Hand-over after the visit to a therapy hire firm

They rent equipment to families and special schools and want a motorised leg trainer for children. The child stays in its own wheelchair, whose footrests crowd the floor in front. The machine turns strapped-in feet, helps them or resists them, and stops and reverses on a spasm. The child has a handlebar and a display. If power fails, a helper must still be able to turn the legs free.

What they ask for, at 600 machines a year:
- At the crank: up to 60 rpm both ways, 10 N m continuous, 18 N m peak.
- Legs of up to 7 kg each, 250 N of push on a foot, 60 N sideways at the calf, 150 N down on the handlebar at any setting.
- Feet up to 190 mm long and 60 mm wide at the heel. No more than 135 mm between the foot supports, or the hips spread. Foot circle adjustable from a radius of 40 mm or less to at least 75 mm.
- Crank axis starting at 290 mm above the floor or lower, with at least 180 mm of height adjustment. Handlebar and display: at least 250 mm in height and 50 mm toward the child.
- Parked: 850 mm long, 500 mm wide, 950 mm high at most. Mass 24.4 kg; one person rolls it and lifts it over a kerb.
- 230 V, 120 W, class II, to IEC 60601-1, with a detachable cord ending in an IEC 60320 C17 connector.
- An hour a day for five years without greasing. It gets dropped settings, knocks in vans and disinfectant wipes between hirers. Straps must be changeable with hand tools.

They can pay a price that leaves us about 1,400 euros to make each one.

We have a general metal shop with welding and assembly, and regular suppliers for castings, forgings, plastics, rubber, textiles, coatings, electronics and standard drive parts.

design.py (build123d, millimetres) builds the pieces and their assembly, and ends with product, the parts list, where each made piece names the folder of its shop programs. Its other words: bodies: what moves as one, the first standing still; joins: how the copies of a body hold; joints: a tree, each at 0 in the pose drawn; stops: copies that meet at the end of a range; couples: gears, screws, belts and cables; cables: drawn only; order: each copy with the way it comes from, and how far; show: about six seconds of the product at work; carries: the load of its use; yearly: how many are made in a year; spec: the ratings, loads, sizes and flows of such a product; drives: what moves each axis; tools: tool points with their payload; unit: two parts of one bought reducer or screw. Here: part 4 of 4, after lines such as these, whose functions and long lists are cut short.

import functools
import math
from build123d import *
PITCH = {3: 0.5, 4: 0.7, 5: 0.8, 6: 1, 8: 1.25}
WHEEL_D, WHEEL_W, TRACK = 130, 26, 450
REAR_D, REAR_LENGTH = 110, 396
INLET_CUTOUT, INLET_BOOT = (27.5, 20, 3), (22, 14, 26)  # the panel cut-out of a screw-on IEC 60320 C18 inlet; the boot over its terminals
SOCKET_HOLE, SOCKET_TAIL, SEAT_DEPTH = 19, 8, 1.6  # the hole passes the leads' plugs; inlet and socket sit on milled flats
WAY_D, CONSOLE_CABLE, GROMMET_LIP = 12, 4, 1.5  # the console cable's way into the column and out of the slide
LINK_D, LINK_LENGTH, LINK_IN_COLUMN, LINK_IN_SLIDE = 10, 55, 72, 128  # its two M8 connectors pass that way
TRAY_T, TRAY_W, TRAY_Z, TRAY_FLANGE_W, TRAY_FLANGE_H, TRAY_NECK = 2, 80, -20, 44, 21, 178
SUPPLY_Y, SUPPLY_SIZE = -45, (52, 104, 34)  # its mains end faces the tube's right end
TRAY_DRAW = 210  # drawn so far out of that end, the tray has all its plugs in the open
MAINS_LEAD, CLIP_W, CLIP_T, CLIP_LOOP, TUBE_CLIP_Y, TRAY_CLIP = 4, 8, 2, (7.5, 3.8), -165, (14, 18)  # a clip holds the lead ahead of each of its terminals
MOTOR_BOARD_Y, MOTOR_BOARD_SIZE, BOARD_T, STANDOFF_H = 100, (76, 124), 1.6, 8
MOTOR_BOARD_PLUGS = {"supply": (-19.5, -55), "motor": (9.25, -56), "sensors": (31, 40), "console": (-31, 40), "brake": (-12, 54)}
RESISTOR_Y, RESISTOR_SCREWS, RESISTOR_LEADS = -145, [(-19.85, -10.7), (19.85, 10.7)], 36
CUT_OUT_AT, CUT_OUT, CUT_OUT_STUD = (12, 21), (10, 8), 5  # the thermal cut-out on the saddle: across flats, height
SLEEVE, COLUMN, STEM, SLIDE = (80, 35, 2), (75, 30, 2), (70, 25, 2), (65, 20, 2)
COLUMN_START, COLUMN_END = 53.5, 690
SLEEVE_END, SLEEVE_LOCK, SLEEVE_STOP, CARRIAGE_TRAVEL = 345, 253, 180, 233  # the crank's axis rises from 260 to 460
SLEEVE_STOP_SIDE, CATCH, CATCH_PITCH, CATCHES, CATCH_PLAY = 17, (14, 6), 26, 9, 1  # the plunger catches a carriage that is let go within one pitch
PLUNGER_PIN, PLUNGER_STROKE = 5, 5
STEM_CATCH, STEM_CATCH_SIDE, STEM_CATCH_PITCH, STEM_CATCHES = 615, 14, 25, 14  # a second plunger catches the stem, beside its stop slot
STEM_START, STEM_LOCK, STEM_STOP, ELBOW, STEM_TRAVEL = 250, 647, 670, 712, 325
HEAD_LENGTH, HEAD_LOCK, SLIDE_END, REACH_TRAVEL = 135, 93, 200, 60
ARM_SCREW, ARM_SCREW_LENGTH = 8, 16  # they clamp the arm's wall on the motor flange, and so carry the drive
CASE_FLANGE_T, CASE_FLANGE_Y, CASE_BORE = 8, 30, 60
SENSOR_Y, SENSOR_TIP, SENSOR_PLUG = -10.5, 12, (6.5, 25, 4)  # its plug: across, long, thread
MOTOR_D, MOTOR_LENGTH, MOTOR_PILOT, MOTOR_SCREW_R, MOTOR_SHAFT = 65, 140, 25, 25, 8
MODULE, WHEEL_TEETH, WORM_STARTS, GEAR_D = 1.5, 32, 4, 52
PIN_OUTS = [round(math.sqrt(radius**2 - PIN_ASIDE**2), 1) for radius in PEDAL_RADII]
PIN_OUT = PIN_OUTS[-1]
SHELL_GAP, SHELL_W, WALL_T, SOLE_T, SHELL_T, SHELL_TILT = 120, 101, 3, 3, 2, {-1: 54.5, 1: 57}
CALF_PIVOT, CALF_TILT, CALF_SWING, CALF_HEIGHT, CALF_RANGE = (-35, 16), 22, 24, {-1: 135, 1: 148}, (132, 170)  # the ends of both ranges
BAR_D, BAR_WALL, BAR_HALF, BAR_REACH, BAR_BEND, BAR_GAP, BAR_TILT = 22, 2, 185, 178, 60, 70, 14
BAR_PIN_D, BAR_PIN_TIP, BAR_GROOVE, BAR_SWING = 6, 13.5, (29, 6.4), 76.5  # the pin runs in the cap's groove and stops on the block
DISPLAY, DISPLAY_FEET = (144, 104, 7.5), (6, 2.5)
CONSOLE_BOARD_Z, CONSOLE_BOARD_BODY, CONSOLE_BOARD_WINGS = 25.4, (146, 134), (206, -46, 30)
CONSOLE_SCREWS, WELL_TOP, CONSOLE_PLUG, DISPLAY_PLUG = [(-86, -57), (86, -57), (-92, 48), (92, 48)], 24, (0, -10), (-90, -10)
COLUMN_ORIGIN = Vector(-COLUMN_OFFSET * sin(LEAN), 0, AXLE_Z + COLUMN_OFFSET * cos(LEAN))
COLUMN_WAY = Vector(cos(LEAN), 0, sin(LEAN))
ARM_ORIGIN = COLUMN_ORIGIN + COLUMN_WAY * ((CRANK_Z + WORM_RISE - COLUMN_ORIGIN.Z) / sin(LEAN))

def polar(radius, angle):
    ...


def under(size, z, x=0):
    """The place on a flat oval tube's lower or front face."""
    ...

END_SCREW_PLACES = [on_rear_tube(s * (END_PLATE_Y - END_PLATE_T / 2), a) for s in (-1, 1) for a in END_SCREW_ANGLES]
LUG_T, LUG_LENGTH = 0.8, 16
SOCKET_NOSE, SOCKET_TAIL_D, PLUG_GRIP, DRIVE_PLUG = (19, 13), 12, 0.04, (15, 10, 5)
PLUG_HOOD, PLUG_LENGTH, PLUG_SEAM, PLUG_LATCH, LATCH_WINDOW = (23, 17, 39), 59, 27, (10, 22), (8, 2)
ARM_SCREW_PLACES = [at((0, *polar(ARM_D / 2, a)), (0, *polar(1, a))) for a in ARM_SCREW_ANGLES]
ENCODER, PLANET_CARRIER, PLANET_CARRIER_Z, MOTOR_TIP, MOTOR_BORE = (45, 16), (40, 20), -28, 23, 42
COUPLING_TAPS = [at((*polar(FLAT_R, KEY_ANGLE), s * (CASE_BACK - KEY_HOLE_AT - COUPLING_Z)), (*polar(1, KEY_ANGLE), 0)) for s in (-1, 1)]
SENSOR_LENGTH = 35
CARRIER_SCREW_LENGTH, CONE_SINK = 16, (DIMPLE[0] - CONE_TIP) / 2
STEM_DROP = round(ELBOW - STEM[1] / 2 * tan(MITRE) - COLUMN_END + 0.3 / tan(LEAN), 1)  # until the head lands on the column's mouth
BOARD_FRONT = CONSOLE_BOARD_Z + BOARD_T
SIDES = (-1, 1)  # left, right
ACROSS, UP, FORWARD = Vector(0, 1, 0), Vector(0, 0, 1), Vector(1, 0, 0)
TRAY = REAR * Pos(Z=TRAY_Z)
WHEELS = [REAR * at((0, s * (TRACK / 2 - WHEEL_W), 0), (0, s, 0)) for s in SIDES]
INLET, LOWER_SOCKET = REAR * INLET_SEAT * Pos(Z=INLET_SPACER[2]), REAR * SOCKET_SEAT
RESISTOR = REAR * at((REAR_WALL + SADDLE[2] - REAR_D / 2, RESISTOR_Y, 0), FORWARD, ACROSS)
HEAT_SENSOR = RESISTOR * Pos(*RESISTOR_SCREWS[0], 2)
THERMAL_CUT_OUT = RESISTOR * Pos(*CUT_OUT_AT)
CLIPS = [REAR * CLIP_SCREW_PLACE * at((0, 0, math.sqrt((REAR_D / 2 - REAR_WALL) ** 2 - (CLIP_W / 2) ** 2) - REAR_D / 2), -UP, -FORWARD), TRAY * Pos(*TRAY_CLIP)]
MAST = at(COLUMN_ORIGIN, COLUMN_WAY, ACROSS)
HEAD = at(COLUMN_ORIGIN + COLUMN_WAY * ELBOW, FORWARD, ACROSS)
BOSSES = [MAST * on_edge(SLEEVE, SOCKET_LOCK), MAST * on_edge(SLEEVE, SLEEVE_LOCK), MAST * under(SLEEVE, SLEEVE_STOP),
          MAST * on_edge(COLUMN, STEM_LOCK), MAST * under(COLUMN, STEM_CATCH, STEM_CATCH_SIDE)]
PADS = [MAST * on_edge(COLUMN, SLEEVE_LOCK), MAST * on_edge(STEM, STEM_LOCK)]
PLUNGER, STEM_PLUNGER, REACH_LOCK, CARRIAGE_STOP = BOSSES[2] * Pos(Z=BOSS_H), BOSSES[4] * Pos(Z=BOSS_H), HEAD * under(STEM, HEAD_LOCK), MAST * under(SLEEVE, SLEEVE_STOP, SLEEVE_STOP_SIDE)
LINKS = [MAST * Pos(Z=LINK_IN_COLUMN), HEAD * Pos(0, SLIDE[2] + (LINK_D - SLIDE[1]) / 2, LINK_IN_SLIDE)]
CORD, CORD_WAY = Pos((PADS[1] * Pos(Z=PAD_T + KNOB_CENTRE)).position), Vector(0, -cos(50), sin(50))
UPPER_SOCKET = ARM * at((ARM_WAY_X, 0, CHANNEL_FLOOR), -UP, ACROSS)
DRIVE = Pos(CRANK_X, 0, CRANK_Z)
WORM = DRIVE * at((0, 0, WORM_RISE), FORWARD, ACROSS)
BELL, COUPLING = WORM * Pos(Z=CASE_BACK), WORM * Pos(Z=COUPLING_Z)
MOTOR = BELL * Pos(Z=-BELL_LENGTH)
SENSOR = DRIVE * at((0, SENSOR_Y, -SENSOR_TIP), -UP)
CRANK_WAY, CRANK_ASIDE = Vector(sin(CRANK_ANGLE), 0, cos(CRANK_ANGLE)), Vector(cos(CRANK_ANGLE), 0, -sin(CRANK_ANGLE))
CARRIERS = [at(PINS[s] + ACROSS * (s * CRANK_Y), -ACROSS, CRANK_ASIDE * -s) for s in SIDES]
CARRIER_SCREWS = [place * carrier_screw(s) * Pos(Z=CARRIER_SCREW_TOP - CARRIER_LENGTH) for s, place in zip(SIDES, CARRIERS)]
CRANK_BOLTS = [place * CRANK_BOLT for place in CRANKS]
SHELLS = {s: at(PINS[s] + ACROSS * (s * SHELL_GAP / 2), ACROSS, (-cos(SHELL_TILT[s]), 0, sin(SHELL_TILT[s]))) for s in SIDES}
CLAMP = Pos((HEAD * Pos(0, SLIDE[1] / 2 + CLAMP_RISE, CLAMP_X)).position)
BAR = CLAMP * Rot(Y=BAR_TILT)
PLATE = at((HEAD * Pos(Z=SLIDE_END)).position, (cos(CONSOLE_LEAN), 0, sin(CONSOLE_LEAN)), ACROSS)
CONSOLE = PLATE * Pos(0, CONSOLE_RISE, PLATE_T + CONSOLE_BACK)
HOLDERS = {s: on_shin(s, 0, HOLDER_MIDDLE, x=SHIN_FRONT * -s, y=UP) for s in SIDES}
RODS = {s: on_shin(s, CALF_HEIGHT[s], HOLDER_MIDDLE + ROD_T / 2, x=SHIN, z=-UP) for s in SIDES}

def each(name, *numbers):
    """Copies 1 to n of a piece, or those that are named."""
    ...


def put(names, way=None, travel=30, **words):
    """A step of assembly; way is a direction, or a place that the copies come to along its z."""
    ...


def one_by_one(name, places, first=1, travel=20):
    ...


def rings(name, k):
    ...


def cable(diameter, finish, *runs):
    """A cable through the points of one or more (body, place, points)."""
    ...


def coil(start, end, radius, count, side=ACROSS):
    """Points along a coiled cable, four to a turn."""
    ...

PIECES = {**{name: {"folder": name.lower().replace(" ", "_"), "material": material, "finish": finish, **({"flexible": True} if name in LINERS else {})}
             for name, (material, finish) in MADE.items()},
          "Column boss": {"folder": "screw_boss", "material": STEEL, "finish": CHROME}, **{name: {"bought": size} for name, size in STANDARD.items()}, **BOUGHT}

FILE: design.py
BODIES = {
    "frame": ["Rear tube-1"],
    "cord": ["Mains cord-1"],
    "carriage": ["Sleeve-1", *each("Screw boss", 2, 3), "Sleeve liner-1", "Index plunger-1", "Stop screw-2", "Stop washer-1", "Drive plug-1", "Filler screw-1", "Worm shim-1",
                 *each("Crank shim", 2), "Pressure pad-1", "Knob-1", "Arm-1", "Arm grommet-1", "Cable channel-1", "Panel socket-2", "Cable plug-2", "Plug boot-2",
                 *each("Socket nut", 2), *each("Socket screw", 3, 4), "Gear housing-1", "Motor flange-1", "Motor stator-1", *each("Housing screw", 4), *each("Arm screw", 4), *each("Motor screw", 4),
                 *each("Worm bearing outer", 2), *each("Crank bearing outer", 2), *each("Bearing lid", 2), *each("Lid screw", 8), "Index sensor-1", "Sensor nut-1", "Sensor plug-1",
                 "Cover left-1", "Cover right-1", *each("Cover screw", 4)],
    "plunger": ["Plunger pin-1"],
    "stem plunger": ["Plunger pin-2"],
    "worm": ["Worm-1", "Coupling-1", *each("Coupling screw", 2), "Motor rotor-1", *each("Worm bearing inner", 2)],
    "crank": ["Crankshaft-1", "Shaft key-1", "Worm wheel-1", "Index magnet-1", *each("Crank bearing inner", 2), *each("Crank arm", 2), *each("Crank washer", 2),
              *each("Crank screw", 2), *each("Pinch bolt", 2), *each("Pinch nut", 2), *each("Crank stop pin", 2)],
    "stem": ["Stem tube-1", "Stem head-1", "Lock plate-1", "Head liner-1", "Slide nut-1", "Reach knob-1"],
    "console": ["Reach slide-1", *each("Bolt sleeve", 2), "Console plate-1", "Grommet-1", "Link connector-2",
                "Clamp block-1", "Clamp cap-1", *each("Clamp bolt", 2), *each("Clamp screw", 4), "Console back-1", "Console front-1",
                *each("Console insert", 4), *each("Console plate screw", 4), *each("Console screw", 4), "Key panel-1", "Window-1", *each("Soft key", 6), "Stop key-1",
                "Foot key-1", "Display-1", "Console board-1", *each("Display screw", 4), *each("Console board screw", 6)],
    "handlebar": ["Handlebar-1", "Handlebar pin-1", *each("Foam grip", 2), *each("Bar plug", 2)],
}
JOINS = [
    *[[a, b, "weld"] for a, b in (("Spine-1", "Rear tube-1"), ("Column socket-1", "Rear tube-1"), ("Foot tube-1", "Spine-1"), ("Screw boss-1", "Column socket-1"),  # TIG
                                  ("Screw boss-2", "Sleeve-1"), ("Screw boss-3", "Sleeve-1"), ("Column boss-1", "Column-1"), ("Column boss-2", "Column-1"), ("Arm-1", "Sleeve-1"),
                                  ("Cable channel-1", "Arm-1"), ("Stem head-1", "Stem tube-1"), ("Lock plate-1", "Stem head-1"), ("Console plate-1", "Reach slide-1"))],
    *[[name, "Reach slide-1", "weld"] for name in each("Bolt sleeve", 2)],
    *[[name, "Supply tray-1", "press"] for name in (*each("Standoff", 4), *each("Tray nut", 4))],  # clinched
    *[[name, "Cable channel-1", "press"] for name in each("Socket nut", 2)],  # clinched
    *[[name, "Console back-1", "press"] for name in each("Console insert", 4)],  # knurled and set with heat
    ["Key panel-1", "Console front-1", "glue"], ["Window-1", "Console front-1", "glue"], ["Index magnet-1", "Crankshaft-1", "glue"],
    ["Handlebar pin-1", "Handlebar-1", "press"], ["Drive plug-1", "Panel socket-2", "press"],
    *[[name, "Foot tube-1", "press"] for name in each("Chair tie", 2)],  # wound tight
    ["Link connector-2", "Reach slide-1", "rests"],  # it lies between the bolts' sleeves, on its two cables
    *[[f"{name} liner-1", f"{tube}-1", "snap"] for name, tube in (("Socket", "Column socket"), ("Sleeve", "Sleeve"), ("Column", "Column"), ("Head", "Stem head"))],
]
BAR_RANGE = [-BAR_SWING - BAR_TILT, BAR_SWING - BAR_TILT]
RAISING = {"stem plunger": PLUNGER_STROKE, "stem": STEM_TRAVEL / 2, "plunger": PLUNGER_STROKE}
JOINTS = [
    {"name": "cord", "type": "slide", "on": "frame", "moves": "cord", "at": list(CORD.position), "axis": list(CORD_WAY), "range": [0, 300], "loose": True},  # unwound before use, and plugged into the inlet
    {"name": "stem plunger", "type": "slide", "on": "frame", "moves": "stem plunger", "at": list(STEM_PLUNGER.position), "axis": list(Plane(STEM_PLUNGER).z_dir),
     "range": [0, PLUNGER_STROKE], "holds_by": "hand"},
    {"name": "carriage", "type": "slide", "on": "frame", "moves": "carriage", "at": list(ARM_ORIGIN), "axis": list(COLUMN_WAY), "range": [0, CARRIAGE_TRAVEL],
     "after": RAISING, "holds_by": ["Pressure pad-1", "Column-1"]},
    {"name": "plunger", "type": "slide", "on": "carriage", "moves": "plunger", "at": list(PLUNGER.position), "axis": list(Plane(PLUNGER).z_dir), "range": [0, PLUNGER_STROKE],
     "holds_by": "hand"},
    {"name": "crank", "type": "hinge", "on": "carriage", "moves": "crank", "at": list(DRIVE.position), "axis": list(ACROSS)},
    {"name": "worm", "type": "hinge", "on": "carriage", "moves": "worm", "at": list(WORM.position), "axis": list(FORWARD)},
    {"name": "stem", "type": "slide", "on": "frame", "moves": "stem", "at": list(HEAD.position), "axis": list(COLUMN_WAY), "range": [-STEM_DROP, STEM_TRAVEL],
     "after": {"stem plunger": PLUNGER_STROKE}, "holds_by": ["Pressure pad-2", "Stem tube-1"]},
    {"name": "reach", "type": "slide", "on": "stem", "moves": "console", "at": list(PLATE.position), "axis": list(FORWARD), "range": [0, REACH_TRAVEL],
     "holds_by": ["Slide nut-1", "Reach slide-1"]},
    {"name": "handlebar", "type": "hinge", "on": "console", "moves": "handlebar", "at": list(CLAMP.position), "axis": list(ACROSS), "range": BAR_RANGE,
     "holds_by": ["Clamp cap-1", "Handlebar-1"]},
]
STOPS = [{"joint": joint, "at": end, "between": between} for joint, ends, between in (
    ("carriage", (0,), ["Sleeve-1", "Column socket-1"]),
    ("carriage", (CARRIAGE_TRAVEL,), ["Stop screw-2", "Column-1"]), ("stem", (-STEM_DROP,), ["Stem head-1", "Column-1"]), ("stem", (STEM_TRAVEL,), ["Stem tube-1", "Stop screw-1"]),
    ("reach", (0, REACH_TRAVEL), ["Reach slide-1", "Slide nut-1"]), ("handlebar", BAR_RANGE, ["Handlebar pin-1", "Clamp block-1"])) for end in ends]
PEDAL_GROUPS, CRANK_STEPS, WHEEL_STEPS = [], [], []

for k, s, side in ((1, -1, "left"), (2, 1, "right")):
    this = lambda *names: [f"{name}-{k}" for name in names]
    pair = (2 * k - 1, 2 * k)
    plates, strap_screws = each("Strap plate", 6)[3 * k - 3:3 * k], each("Strap screw", 12)[6 * k - 6:6 * k]
    straps = list(zip(this("Toe strap", "Instep strap", "Calf strap"), [*each("Sole hook tape", *pair), *this("Calf hook tape")]))
    wall, wall_lining, guard, carrier = (f"{name} {side}-1" for name in ("Shell wall", "Wall pad", "Hinge guard", "Pedal carrier"))
    out, bolt_way = ACROSS * s, Plane(CRANK_BOLTS[k - 1]).z_dir
    shin, sole_up = Plane(HOLDERS[s]).z_dir * Plane(HOLDERS[s]).z_dir.dot(Plane(RODS[s]).x_dir), Plane(SHELLS[s]).y_dir
    radius_range = [round(PIN_OUTS[0] - PIN_OUT, 1), 0]
    tilt_range, height_range = [CALF_TILT - CALF_SWING, CALF_TILT + CALF_SWING], [h - CALF_HEIGHT[s] for h in CALF_RANGE]
    BODIES |= {
        f"{side} wheel": this("Wheel", "Hub cap"),
        f"{side} carrier": [carrier, *this("Pedal bearing outer")],
        f"{side} carrier screw": this("Carrier screw"),
        f"{side} shell": [wall, wall_lining, *this("Sole plate", "Sole pad", "Toe strap", "Instep strap", "Pedal pin", "Pin doubler", "Pedal clip", "Glide plate", "Wave washer"),
                          *this("Pivot sleeve", "Pivot screw", "Pivot nut", "Pedal bearing inner"), guard, *each("Guard screw", *pair), *each("Swing stop", *pair), *each("Sole hook tape", *pair),
                          *plates[:2], *strap_screws[:4]],
        f"{side} holder": this("Calf holder", "Pivot bush", "Holder nut", "Thumb screw", "Rod stop screw"),
        f"{side} cuff": [*this("Calf rod", "Calf shell", "Calf pad", "Calf strap", "Calf hook tape"), *each("Cuff screw", *pair), plates[2], *strap_screws[4:]],
    }
    JOINS += [
        *[[*this(a, b), "press"] for a, b in (("Wheel axle", "End plate"), ("Crank stop pin", "Crank arm"))],
        [*this("Cable plug", "Panel socket"), "press"],  # plugged and latched
        [*this("Hub cap", "Wheel"), "snap"], [*this("Holder nut", "Calf holder"), "weld"], [*this("Pivot nut"), guard, "weld"],
        *[[*this(a), b, "press"] for a, b in (("Foot cap", "Foot tube-1"), ("Worm bearing inner", "Worm-1"), ("Crank bearing inner", "Crankshaft-1"),
                                              ("Foam grip", "Handlebar-1"), ("Bar plug", "Handlebar-1"))],
        [*this("Pivot bush", "Calf holder"), "press"], *[[*this("Pin doubler"), name, "weld"] for name in (wall, *this("Sole plate", "Pedal pin"))],
        *[[name, wall, "weld"] for name in each("Swing stop", *pair)],
        [*this("Pedal bearing outer"), carrier, "press"], [*this("Crank arm"), "Crankshaft-1", "clamp"],
        [*this("Sole plate"), wall, "weld"], [*this("Pedal pin"), wall, "weld"], [*this("Pedal clip", "Pedal pin"), "snap"], [wall_lining, wall, "glue"], [wall_lining, guard, "glue"],
        *[[*this(a, b), "glue"] for a, b in (("Sole pad", "Sole plate"), ("Calf pad", "Calf shell"))],
        *[[webbing, tape, "sew"] for webbing, tape in straps],
    ]
    JOINTS += [
        {"name": f"{side} wheel", "type": "hinge", "on": "frame", "moves": f"{side} wheel", "at": list(WHEELS[k - 1].position), "axis": list(ACROSS)},
        {"name": f"{side} radius", "type": "slide", "on": "crank", "moves": f"{side} carrier", "at": list(CARRIERS[k - 1].position), "axis": list(CRANK_WAY * -s),
         "range": radius_range, "after": {f"{side} carrier screw": 360 * CONE_SINK / PITCH[6]}, "holds_by": this("Carrier screw", "Crank arm")},
        {"name": f"{side} carrier screw", "type": "screw", "on": f"{side} carrier", "moves": f"{side} carrier screw", "at": list(CARRIER_SCREWS[k - 1].position),
         "axis": list(CRANK_ASIDE * -s), "pitch": PITCH[6], "range": [0, 360 * CARRIER_SCREW_LENGTH / PITCH[6]], "comes_out": True},
        {"name": f"{side} pedal", "type": "hinge", "on": f"{side} carrier", "moves": f"{side} shell", "at": list(SHELLS[s].position), "axis": list(ACROSS), "holds_by": "load",
         # Empty, the shell hangs toe up with its calf guide above the pin; spun right round by hand, the lower one's calf guide needs the carriage raised.
         **({"after": {**RAISING, "carriage": CARRIAGE_TRAVEL / 2}} if s > 0 else {})},
        {"name": f"{side} calf tilt", "type": "hinge", "on": f"{side} shell", "moves": f"{side} holder", "at": list(HOLDERS[s].position), "axis": list(ACROSS),
         "range": tilt_range, "holds_by": this("Wave washer", "Calf holder")},  # the sleeve's length sets the friction
        {"name": f"{side} calf height", "type": "slide", "on": f"{side} holder", "moves": f"{side} cuff", "at": list(HOLDERS[s].position), "axis": list(shin),
         "range": height_range, "holds_by": this("Thumb screw", "Calf rod")},
    ]
    STOPS += [
        *[{"joint": f"{side} radius", "at": end, "between": [carrier, *this(name)]} for end, name in zip(radius_range, ("Crank arm", "Crank stop pin"))],
        *[{"joint": f"{side} calf tilt", "at": end, "between": [*this("Calf holder"), name]} for end, name in zip(tilt_range, each("Swing stop", *pair))],
        *[{"joint": f"{side} calf height", "at": end, "between": this("Calf rod", "Rod stop screw")} for end in height_range],
    ]
    WHEEL_STEPS += [
        {"group": f"{side} end", "steps": [put(this("End plate")), put(this("Wheel axle"), -out, 40)]}, put(f"@{side} end", out, 20),
        *one_by_one("End plate screw", END_SCREW_PLACES[3 * k - 3:3 * k], 3 * k - 2), put(each("Tray screw", *pair), out, 20),
        *[put(this(name), out, 30) for name in ("Wheel washer", "Wheel", "Axle washer", "Axle screw", "Hub cap")],
    ]
    PEDAL_GROUPS += [
        {"group": f"{side} carrier", "steps": [put(carrier), put(rings("Pedal bearing", k), -out, 15)]},
        *[{"group": webbing, "steps": [put(tape), put(webbing, in_place="wound")]} for webbing, tape in straps],  # sewn flat, before it goes on
        {"group": f"{side} cuff", "steps": [put(this("Calf shell")), put(this("Calf rod"), -out, 10), put(each("Cuff screw", *pair), out, 12), put(this("Calf pad"), out, 40),
                                            put(f"@Calf strap-{k}", in_place="wound"), put(plates[2], -out, 10), put(strap_screws[4:], -out, 10)]},
        {"group": f"{side} holder", "steps": [put(this("Calf holder")), put(this("Holder nut"), Plane(HOLDERS[s]).x_dir * s, 10), put(this("Pivot bush"), out, 12)]},
        {"group": f"{side} guard", "steps": [put(guard), put(this("Pivot nut"), -out, 10)]},
        {"group": f"{side} pedal", "steps": [
            put(wall), put(this("Sole plate"), -sole_up, 10), put(this("Pedal pin"), -out, 10), put(this("Pin doubler"), out, 10), put(each("Swing stop", *pair), out, 10),
            put(this("Sole pad"), sole_up, 110, path=[list(sole_up * 5), list(out * 9), list(Plane(SHELLS[s]).x_dir * 230)]),
            *[put(names, out, 14) for names in (this("Glide plate"), f"@{side} holder", this("Pivot sleeve"), this("Wave washer"), f"@{side} guard", each("Guard screw", *pair))],
            put(this("Pivot screw"), -out, 22), put(wall_lining, sole_up, 110), put(f"@Toe strap-{k}", in_place="threaded"), put(f"@Instep strap-{k}", in_place="threaded"),
            put(plates[:2], -sole_up, 10), put(strap_screws[:4], -sole_up, 10), put(f"@{side} cuff", shin, 90),
            put(this("Rod stop screw"), -out, 10), put(this("Thumb screw"), Plane(HOLDERS[s]).x_dir * s, 12),
            put(f"@{side} carrier", -out, 20), put(this("Pedal clip"), -out, 10)]},
    ]
    CRANK_STEPS += [
        put(f"Cover {side}-1", out, 50), put(each("Cover screw", *pair), out, 12), *[put(this(name), out, 15) for name in ("Crank arm", "Crank washer", "Crank screw")],
        put(this("Pinch bolt"), bolt_way, 36), put(this("Pinch nut"), -bolt_way, 12), put(f"@{side} pedal", CRANK_WAY * -s, 70), put(this("Crank stop pin"), -out, 12), put(this("Carrier screw"), CRANK_ASIDE * -s, 20),
    ]

FACING = Plane(CONSOLE).z_dir
# Each screw of drive, cranks and stops goes in with thread locker; the gear housing's lids and flange go on with flange sealant.
# The arm screws are tightened to 20 Nm; their seats and the arm's bore are masked from the powder.
# The leads of resistor, inlet, socket and link are plugged while the tray stands TRAY_DRAW out of the rear tube's right end, and are fed in with it.
# The index sensor goes in without a lead. Its lead, a branch of the drive plug, is pushed along the channel once the drive is in the arm, and plugged before the covers go on.
ORDER = [
    put("Rear tube-1"), put("Spine-1", FORWARD, 50), put("Foot tube-1", FORWARD), put("Column socket-1", COLUMN_WAY, 40), put("Screw boss-1", BOSSES[0], 20),
    put("Socket liner-1", COLUMN_WAY, 95), put("Base grommet-1", path=[list(UP * 7), list(COLUMN_WAY * 110)]), put("Link connector-1", COLUMN_WAY, 80),
    {"group": "resistor", "steps": [put("Resistor saddle-1"), put("Thermal cut-out-1", RESISTOR, 10), put("Brake resistor-1", RESISTOR), put("Heat sensor-1", RESISTOR),
                                    put(each("Resistor screw", 2), RESISTOR, 12)]},
    put("@resistor", -ACROSS, 95), put(each("Saddle screw", 2), -FORWARD, 15),
    put("Inlet spacer-1", INLET), put("Mains inlet-1", INLET), put(each("Inlet screw", 2), INLET, 28), put("Panel socket-1", LOWER_SOCKET), put(each("Socket screw", 2), LOWER_SOCKET, 10),
    put("Cable clip-1", -ACROSS, 45), put("Clip screw-1", CLIPS[0], 10),
    {"group": "tray", "steps": [put("Supply tray-1"), put(each("Standoff", 4), -UP, 12), put(each("Tray nut", 2), ACROSS, 8), put(each("Tray nut", 3, 4), -ACROSS, 8),
                                put("Cable clip-2", UP), put("Clip screw-2", UP, 10),
                                put("Power supply-1", UP), put(each("Supply screw", 4), -UP, 10), put("Motor board-1", UP), put(each("Motor board screw", 4), UP, 10)]},
    put("@tray", ACROSS, REAR_LENGTH), *WHEEL_STEPS,
    put("Chair tie-1", -ACROSS, 80), put("Chair tie-2", ACROSS, 80), put("Foot cap-1", -ACROSS), put("Foot cap-2", ACROSS),  # the ties go on rolled up
    {"group": "worm", "steps": [put("Worm-1"), put(rings("Worm bearing", 1), -FORWARD), put(rings("Worm bearing", 2), FORWARD)]},
    {"group": "motor", "steps": [put(["Motor stator-1", "Motor rotor-1"]), put("Motor flange-1", FORWARD), put(each("Motor screw", 4), FORWARD, 55)]},
    {"group": "crankshaft", "steps": [put("Crankshaft-1"), put("Shaft key-1", CRANK_WAY, 10), put("Worm wheel-1", ACROSS, 65), put("Index magnet-1", -CRANK_WAY, 20),
                                      put(rings("Crank bearing", 1), -ACROSS, 45), put(rings("Crank bearing", 2), ACROSS, 45)]},
    {"group": "drive", "steps": [
        put("Gear housing-1"), put("@worm", -FORWARD, 95), put("Worm shim-1", -FORWARD), put("Coupling-1", -FORWARD, 20), put("Coupling screw-1", COUPLING * COUPLING_TAPS[0], 10),
        put("@motor", -FORWARD, 40), put(each("Housing screw", 4), FORWARD, 25), put("Coupling screw-2", COUPLING * COUPLING_TAPS[1], 35),
        put("@crankshaft", path=[list(UP * (GEAR_D + 0.6 - CASE_BORE) / 2), list(ACROSS * 75)]),  # under the worm, and up into mesh
        put("Crank shim-1", -ACROSS, 35), put("Bearing lid-1", -ACROSS, 45), put(each("Lid screw", 4), -ACROSS, 15),
        put("Crank shim-2", ACROSS, 35), put("Bearing lid-2", ACROSS, 45), put(each("Lid screw", 5, 6, 7, 8), ACROSS, 15), put("Index sensor-1", -UP), put("Sensor nut-1", -UP, 12),
        put("Filler screw-1", UP, 12)]},  # after the grease
    *PEDAL_GROUPS,
    {"group": "channel", "steps": [put("Cable channel-1"), put(each("Socket nut", 2), UP)]},
    {"group": "drive socket", "steps": [put("Panel socket-2"), put("Drive plug-1", UP, 10)]},  # plugged below the channel, on the leads' slack
    {"group": "carriage", "steps": [
        put("Sleeve-1"), put("Arm-1", FORWARD), put("@channel", FORWARD, 250), *one_by_one("Screw boss", BOSSES[1:3], 2),
        put("Sleeve liner-1", COLUMN_WAY, 205), put("Arm grommet-1", path=[list(UP * 6), list(FORWARD * 220)]), put("@drive", FORWARD, 210),
        *one_by_one("Arm screw", ARM_SCREW_PLACES, travel=ARM_SCREW_LENGTH + 2), put("@drive socket", UPPER_SOCKET, 16), put(each("Socket screw", 3, 4), UPPER_SOCKET, 10),
        put("Sensor plug-1", -UP, 10), *CRANK_STEPS]},
    {"group": "mast", "steps": [put("Column-1"), *one_by_one("Column boss", BOSSES[3:]), put("Column liner-1", COLUMN_WAY, 125), put("@carriage", -COLUMN_WAY, 300),
                                put(["Index plunger-1", "Plunger pin-1"], PLUNGER, 14), put("Stop washer-1", CARRIAGE_STOP, 8), put("Stop screw-2", CARRIAGE_STOP, 8),
                                put("Pressure pad-1", PADS[0]), put("Knob-1", PADS[0])]},
    put("@mast", COLUMN_WAY, 100), put("Lock screw-1", BOSSES[0], 12),
    {"group": "stem", "steps": [put("Stem tube-1"), put("Stem head-1", FORWARD), put("Lock plate-1", -UP), put("Head liner-1", FORWARD, 85)]},
    put("@stem", COLUMN_WAY, COLUMN_END - STEM_START + 10), put("Stop screw-1", MAST * under(COLUMN, 0), 10), put(["Index plunger-2", "Plunger pin-2"], STEM_PLUNGER, 14), put("Pressure pad-2", PADS[1]), put("Knob-2", PADS[1]),
    {"group": "console board", "steps": [put("Console board-1"), put("Display-1", FACING), put(each("Display screw", 4), -FACING, 10)]},
    {"group": "console back", "steps": [put("Console back-1"), put(each("Console insert", 4), -FACING, 12)]},
    {"group": "console", "steps": [
        put("Console front-1"), put("Window-1", FACING), put("Key panel-1", FACING), put([*each("Soft key", 6), "Stop key-1", "Foot key-1"], -FACING, 50),
        put("@console board", -FACING, 45), put(each("Console board screw", 6), -FACING, 15), put("@console back", -FACING), put(each("Console screw", 4), -FACING, 70)]},
    {"group": "handlebar", "steps": [put("Handlebar-1"), put("Foam grip-1", along="Handlebar-1"), put("Foam grip-2", along="Handlebar-1"), put("Bar plug-1", ACROSS, 20),
                                     put("Bar plug-2", -ACROSS, 20), put("Handlebar pin-1", -Plane(BAR).x_dir, 26)]},
    {"group": "head", "steps": [
        put("Reach slide-1"), put(each("Bolt sleeve", 2), UP), put("Console plate-1", FACING), put("Link connector-2", -FORWARD, 175), put("Slide nut-1", path=[list(UP * 2), list(FORWARD * -110)]),
        put("Grommet-1", FACING, 8), put("Clamp block-1", -FORWARD, 40),
        put(each("Clamp bolt", 2), -UP, 35), put("@handlebar", -FORWARD, 25), put("Clamp cap-1", -FORWARD),
        put(each("Clamp screw", 4), -FORWARD, 25), put("@console", path=[list(FACING * 3), list(Plane(CONSOLE).y_dir * 200)]), put(each("Console plate screw", 4), -FACING, 12)]},
    put("@head", FORWARD, 135), put("Reach knob-1", -UP, 32),
    put(["Cable plug-1", "Plug boot-1"], LOWER_SOCKET, 18), put(["Cable plug-2", "Plug boot-2"], UPPER_SOCKET, 18), put("Mains cord-1", CORD_WAY, 300),
]

# Supply rails
#   100 to 240 V, 1.2 A: inlet -> clip -> coiled lead -> clip -> power supply with its two fuses, two cores, double insulated (class II)
#   24 V, 5 A: power supply -> motor board J1, fused 10 A -> the bridge, the braking switch and the console
#   12 V, 15 mA: a regulator on the motor board -> the bridge's two gate drivers
#   5 V, 0.5 A: a step-down module on the motor board -> controller, RS-485, encoder, index sensor; another in the console -> its controller, RS-485 and display
# Loads and inputs; each plug on the motor board is of another family, so that no two can be swapped
#   motor, 4.6 A, and 8 A below 20 crank rpm, where the bridge steps the voltage down: bridge Q2 to Q5 -> stop relay K1 -> J2 -> panel socket -> two 1.0 mm2 cores of the
#     coiled cable -> panel socket -> drive plug -> motor
#   encoder and index sensor: J3 -> five 0.14 mm2 cores of the coiled cable -> drive plug -> encoder, and -> sensor plug -> index sensor
#   braking resistor, 2.5 A in pulses, 32 W at most: 24 V -> J5 -> thermal cut-out -> resistor -> J5 -> Q1. The cut-out opens at 70 deg C, whatever Q1 and the controller do
#   its heat sensor, by which the controller eases the braking from 55 deg C: J5 -> two cores
#   display, 0.4 A: the console board's J2 -> flat cable of eight cores
#   console: J4 -> five cores (24 V, ground, RS-485 A and B, stop) through column, stem and slide, with a link connector at each end of the mast
#   stop: the red key's normally closed contact feeds K1's coil through the stop core, and K1 holds itself. The key, a broken core, an open plug or a hung
#     controller drops it, which opens the motor's lead; it stays open until a new start
ON_BOARD = {name: Vector(x, MOTOR_BOARD_Y + y, STANDOFF_H - TRAY_T + BOARD_T) for name, (x, y) in MOTOR_BOARD_PLUGS.items()}
SUPPLY_ENDS = [SUPPLY_Y + s * SUPPLY_SIZE[1] / 2 for s in SIDES]

DRIVE_LEADS = DRIVE_PLUG[2] - DRIVE_PLUG[1] - SOCKET_TAIL
above = lambda plug, *heights: [ON_BOARD[plug] + UP * h for h in heights]
FOLD_START, FOLD_END = -TRAY_DRAW / 2 + 15, 30
fold = lambda x: [(x, 120, 38), (x, FOLD_START + 7, 38), (x, FOLD_START, 31), (x, FOLD_START + 7, 24), (x, FOLD_END - 7, 24), (x, FOLD_END, 17), (x, FOLD_END - 7, 10), (x, FOLD_START, 10)]
loop = lambda x, back, z: [(x, 10 - TRAY_DRAW / 2, z), ((x + back) / 2, -TRAY_DRAW / 2, z), (back, 10 - TRAY_DRAW / 2, z)]
through_clip = [(s * CLIP_W, *CLIP_LOOP) for s in (-1, 0, 1)]
CABLES = [  # those between rear tube and tray each have a coil, fold or loop longer than TRAY_DRAW
    cable(MAINS_LEAD, "white rubber", ("frame", INLET, [(0, 0, -INLET_BOOT[2]), (0, 0, -INLET_BOOT[2] - 4)]), ("frame", TRAY, [(30, -118, 12), (34, -138, 14)]),
          ("frame", CLIPS[0], through_clip), ("frame", TRAY, [(35, -183, 20), (24, -172, 25), (26, -140, 26), *coil((37, -92, 19), (37, -2, 19), 6.5, 18, UP), (33, 17, 9)]),
          ("frame", CLIPS[1], through_clip[::-1]), ("frame", TRAY, [(-6, 24, 8), (-14, SUPPLY_ENDS[1] + 6, 15), (-14, SUPPLY_ENDS[1], 16)])),
    cable(3.5, "red rubber", ("frame", TRAY, [(-14, SUPPLY_ENDS[0], 17), (-14, SUPPLY_ENDS[0] - 4, 17), (-14, SUPPLY_ENDS[0] - 13, 27), (-14, SUPPLY_ENDS[0] - 2, 37), (-14, 0, 37),
                                              (-17, 32, 33), *above("supply", 12, 0)])),
    cable(1.8, "red rubber", ("frame", TRAY, [*[point + FORWARD for point in above("brake", 0, 16)], *fold(-30), (-21, -112, 12), (-17, -124, 30)]),
          ("frame", THERMAL_CUT_OUT, [(0, -2, CUT_OUT[1] + 6), (0, -2, CUT_OUT[1])])),
    cable(1.8, "red rubber", ("frame", THERMAL_CUT_OUT, [(0, 2, CUT_OUT[1]), (0, 2, CUT_OUT[1] + 6), (14, 0, CUT_OUT[1] + 8)]),
          ("frame", RESISTOR, [(RESISTOR_LEADS - 1, 9, 9), (RESISTOR_LEADS - 1, 0, 7.4)])),
    cable(1.8, "red rubber", ("frame", TRAY, [*[point - FORWARD for point in above("brake", 0, 16)], *fold(-34), (-27, -108, 6), (-19, -122, 7), (-19, -168, 14)]),
          ("frame", RESISTOR, [(1 - RESISTOR_LEADS, -1, 13), (1 - RESISTOR_LEADS, 0, 7.4)])),
    cable(2, "grey rubber", ("frame", TRAY, [*[point + ACROSS * 3 for point in above("brake", 0, 16)], (-24, 150, 34), *fold(-38), (-33, -114, 10)]),
          ("frame", HEAT_SENSOR, [(LUG_LENGTH + 14, 0, 3), (LUG_LENGTH, 0, 1.6)])),
    cable(3.5, "black rubber", ("frame", TRAY, [*above("motor", 0, 24), (6, 28, 40), *loop(3, 25, 40), (24, -14, 40)]),
          ("frame", LOWER_SOCKET, [(-2, 0, -16), (-2, 0, -SOCKET_TAIL)])),
    cable(3, "grey rubber", ("frame", TRAY, [*above("sensors", 0, 20), (24, 125, 44), (12, 40, 48), *loop(5, 25, 47), (22, -10, 46)]),
          ("frame", LOWER_SOCKET, [(2, 0, -17), (2, 0, -SOCKET_TAIL)])),
    cable(6.5, "#9aa0a3 rubber", ("frame", LOWER_SOCKET, [(0, 0, PLUG_LENGTH), (0, 0, PLUG_LENGTH + 4)]), ("frame", Pos(), coil((114, 0, 110), (131, 0, 136), 8.5, 4)[1:]),
          ("carriage", Pos(), coil((132, 0, 137), (143, 0, 173), 8.5, 5)[1:]), ("carriage", UPPER_SOCKET, [(0, 0, PLUG_LENGTH + 4), (0, 0, PLUG_LENGTH)])),
    # The drive's leads lie in a loop behind the motor, so that their plug comes out through the channel.
    cable(4, "black rubber", ("carriage", UPPER_SOCKET, [(0, 0, DRIVE_LEADS)]),
          ("carriage", MOTOR, [(*polar(27.5, a), -MOTOR_LENGTH - 11) for a in range(-60, 211, 30)] + [(*polar(27.5, a), -MOTOR_LENGTH - z) for a, z in ((235, 6), (245, 0))])),
    cable(3, "grey rubber", ("carriage", UPPER_SOCKET, [(-3, 0, DRIVE_LEADS)]),
          ("carriage", MOTOR, [(*polar(18, a), -MOTOR_LENGTH - ENCODER[1] - 3) for a in range(-120, -391, -45)] + [(*polar(18, -70), -MOTOR_LENGTH - ENCODER[1])])),
    cable(2.5, "grey rubber", ("carriage", SENSOR * Pos(Z=SENSOR_LENGTH), [(0, 0, z) for z in (0, SENSOR_PLUG[1] - SENSOR_PLUG[2], SENSOR_PLUG[1])]),
          ("carriage", DRIVE, [(-14, -8, -84), (-46, -4, -66), (-72, 0, -20), (-90, 0, -12), (-150, -12, -12), (-175, 12, -12), (-200, -12, -12), (-225, 0, -12)]),
          ("carriage", UPPER_SOCKET, [(0, 7.5, -8)])),
    cable(CONSOLE_CABLE, "black rubber", ("frame", TRAY, [*above("console", 0, 20), (-26, 125, 48), (-22, 40, 52), *loop(-24, -1, 55), (0, -14, 56), (0, 0, 66),
                                                          (0, 0, 72), (0, 0, 78)]), ("frame", MAST, [(0, 0, LINK_IN_COLUMN - 6)]), ("frame", LINKS[0], [(0, 0, 0), (0, 0, LINK_LENGTH / 2)])),
    cable(CONSOLE_CABLE, "black rubber", ("frame", LINKS[0], [(0, 0, LINK_LENGTH / 2), (0, 0, LINK_LENGTH)]),
          ("frame", Pos(), coil(*[COLUMN_ORIGIN + COLUMN_WAY * along for along in (144, 230)], 8.5, 20)),  # a metre of coil for the telescopes' 400
          ("stem", MAST, [(0, 0, STEM_START + 15), (0, 0, 480), (0, 2, ELBOW - 25)]), ("stem", HEAD, [(0, 3, 4)]),
          ("console", HEAD, [(0, 4.5, 20), (18, 4.5, 45), (-18, 4.5, 80), (0, 4.5, LINK_IN_SLIDE - 12), (0, 2, LINK_IN_SLIDE - 3)]), ("console", LINKS[1], [(0, 0, 0), (0, 0, LINK_LENGTH / 2)])),
    cable(CONSOLE_CABLE, "black rubber", ("console", LINKS[1], [(0, 0, LINK_LENGTH / 2), (0, 0, LINK_LENGTH + 6)]), ("console", PLATE, [(0, 0, -3), (0, 0, 6), (0, 1, 16)]),
          ("console", CONSOLE, [(30, -20, -8), (45, 10, -4), (20, 20, 2), (*CONSOLE_PLUG, 12), (*CONSOLE_PLUG, CONSOLE_BOARD_Z)])),
    cable(1, "grey rubber", ("console", CONSOLE * Pos(*DISPLAY_PLUG, BOARD_FRONT), [(0, 0, 0), (0, 0, 6), (5, 0, 10), (12, 0, 8), (-DISPLAY[0] / 2 - DISPLAY_PLUG[0], 0, 7)])),
]

product = {
    "name": "Motorised leg trainer for children",
    "yearly": 600,
    "pieces": PIECES,
    "bodies": BODIES,
    "joins": JOINS,
    "joints": JOINTS,
    "stops": STOPS,
    "couples": [{"follows": "worm", "drive": "crank", "ratio": -WHEEL_TEETH / WORM_STARTS, "between": ["Worm-1", "Worm wheel-1"], "unit": True}],
    "drives": [{"joint": "crank", "by": ["Motor stator-1", "Motor rotor-1"], "rated": 10, "peak": 18, "speed": 360, "brake": False}],  # 1.7 N m, 3 at peak, x 8 x 0.75 at a friction of 0.1
    "tools": [{"on": f"Pedal pin-{k}", "at": list(SHELLS[s].position + ACROSS * (s * SHELL_W / 2)), "payload_kg": 7} for k, s in ((1, -1), (2, 1))],  # a leg, estimated
    "cables": CABLES,
    "order": ORDER,
    "show": [
        {"move": {"plunger": PLUNGER_STROKE, "stem plunger": PLUNGER_STROKE}, "seconds": 0.5},
        {"move": {"carriage": 5 * CATCH_PITCH, "stem": 7 * STEM_CATCH_PITCH, "reach": REACH_TRAVEL, "handlebar": -25}, "seconds": 1.1},
        {"move": {"plunger": 0, "stem plunger": 0}, "seconds": 0.1},
        {"move": {"crank": -720, "left pedal": 720, "right pedal": 720}, "seconds": 3, "steady": True},
        {"move": {"crank": -360, "left pedal": 360, "right pedal": 360}, "seconds": 1.5, "steady": True},  # the reversal after a spasm
    ],
    "carries": [{"on": each("Sole pad", 2), "newtons": 140}, {"on": ["Handlebar-1"], "newtons": 150}],
    "spec": {"grams": 24400, "size": [None, TRACK, None], "volts": 230, "watts": 120,
             "loads": [{"joint": "crank", "newton_metres": 18}, {"on": "Sole plate-1", "newtons": 250, "way": list(-Plane(SHELLS[-1]).y_dir)},  # 18 N m at radius 70
                       {"on": "Calf shell-1", "newtons": 60, "way": list(-ACROSS)}]},
}
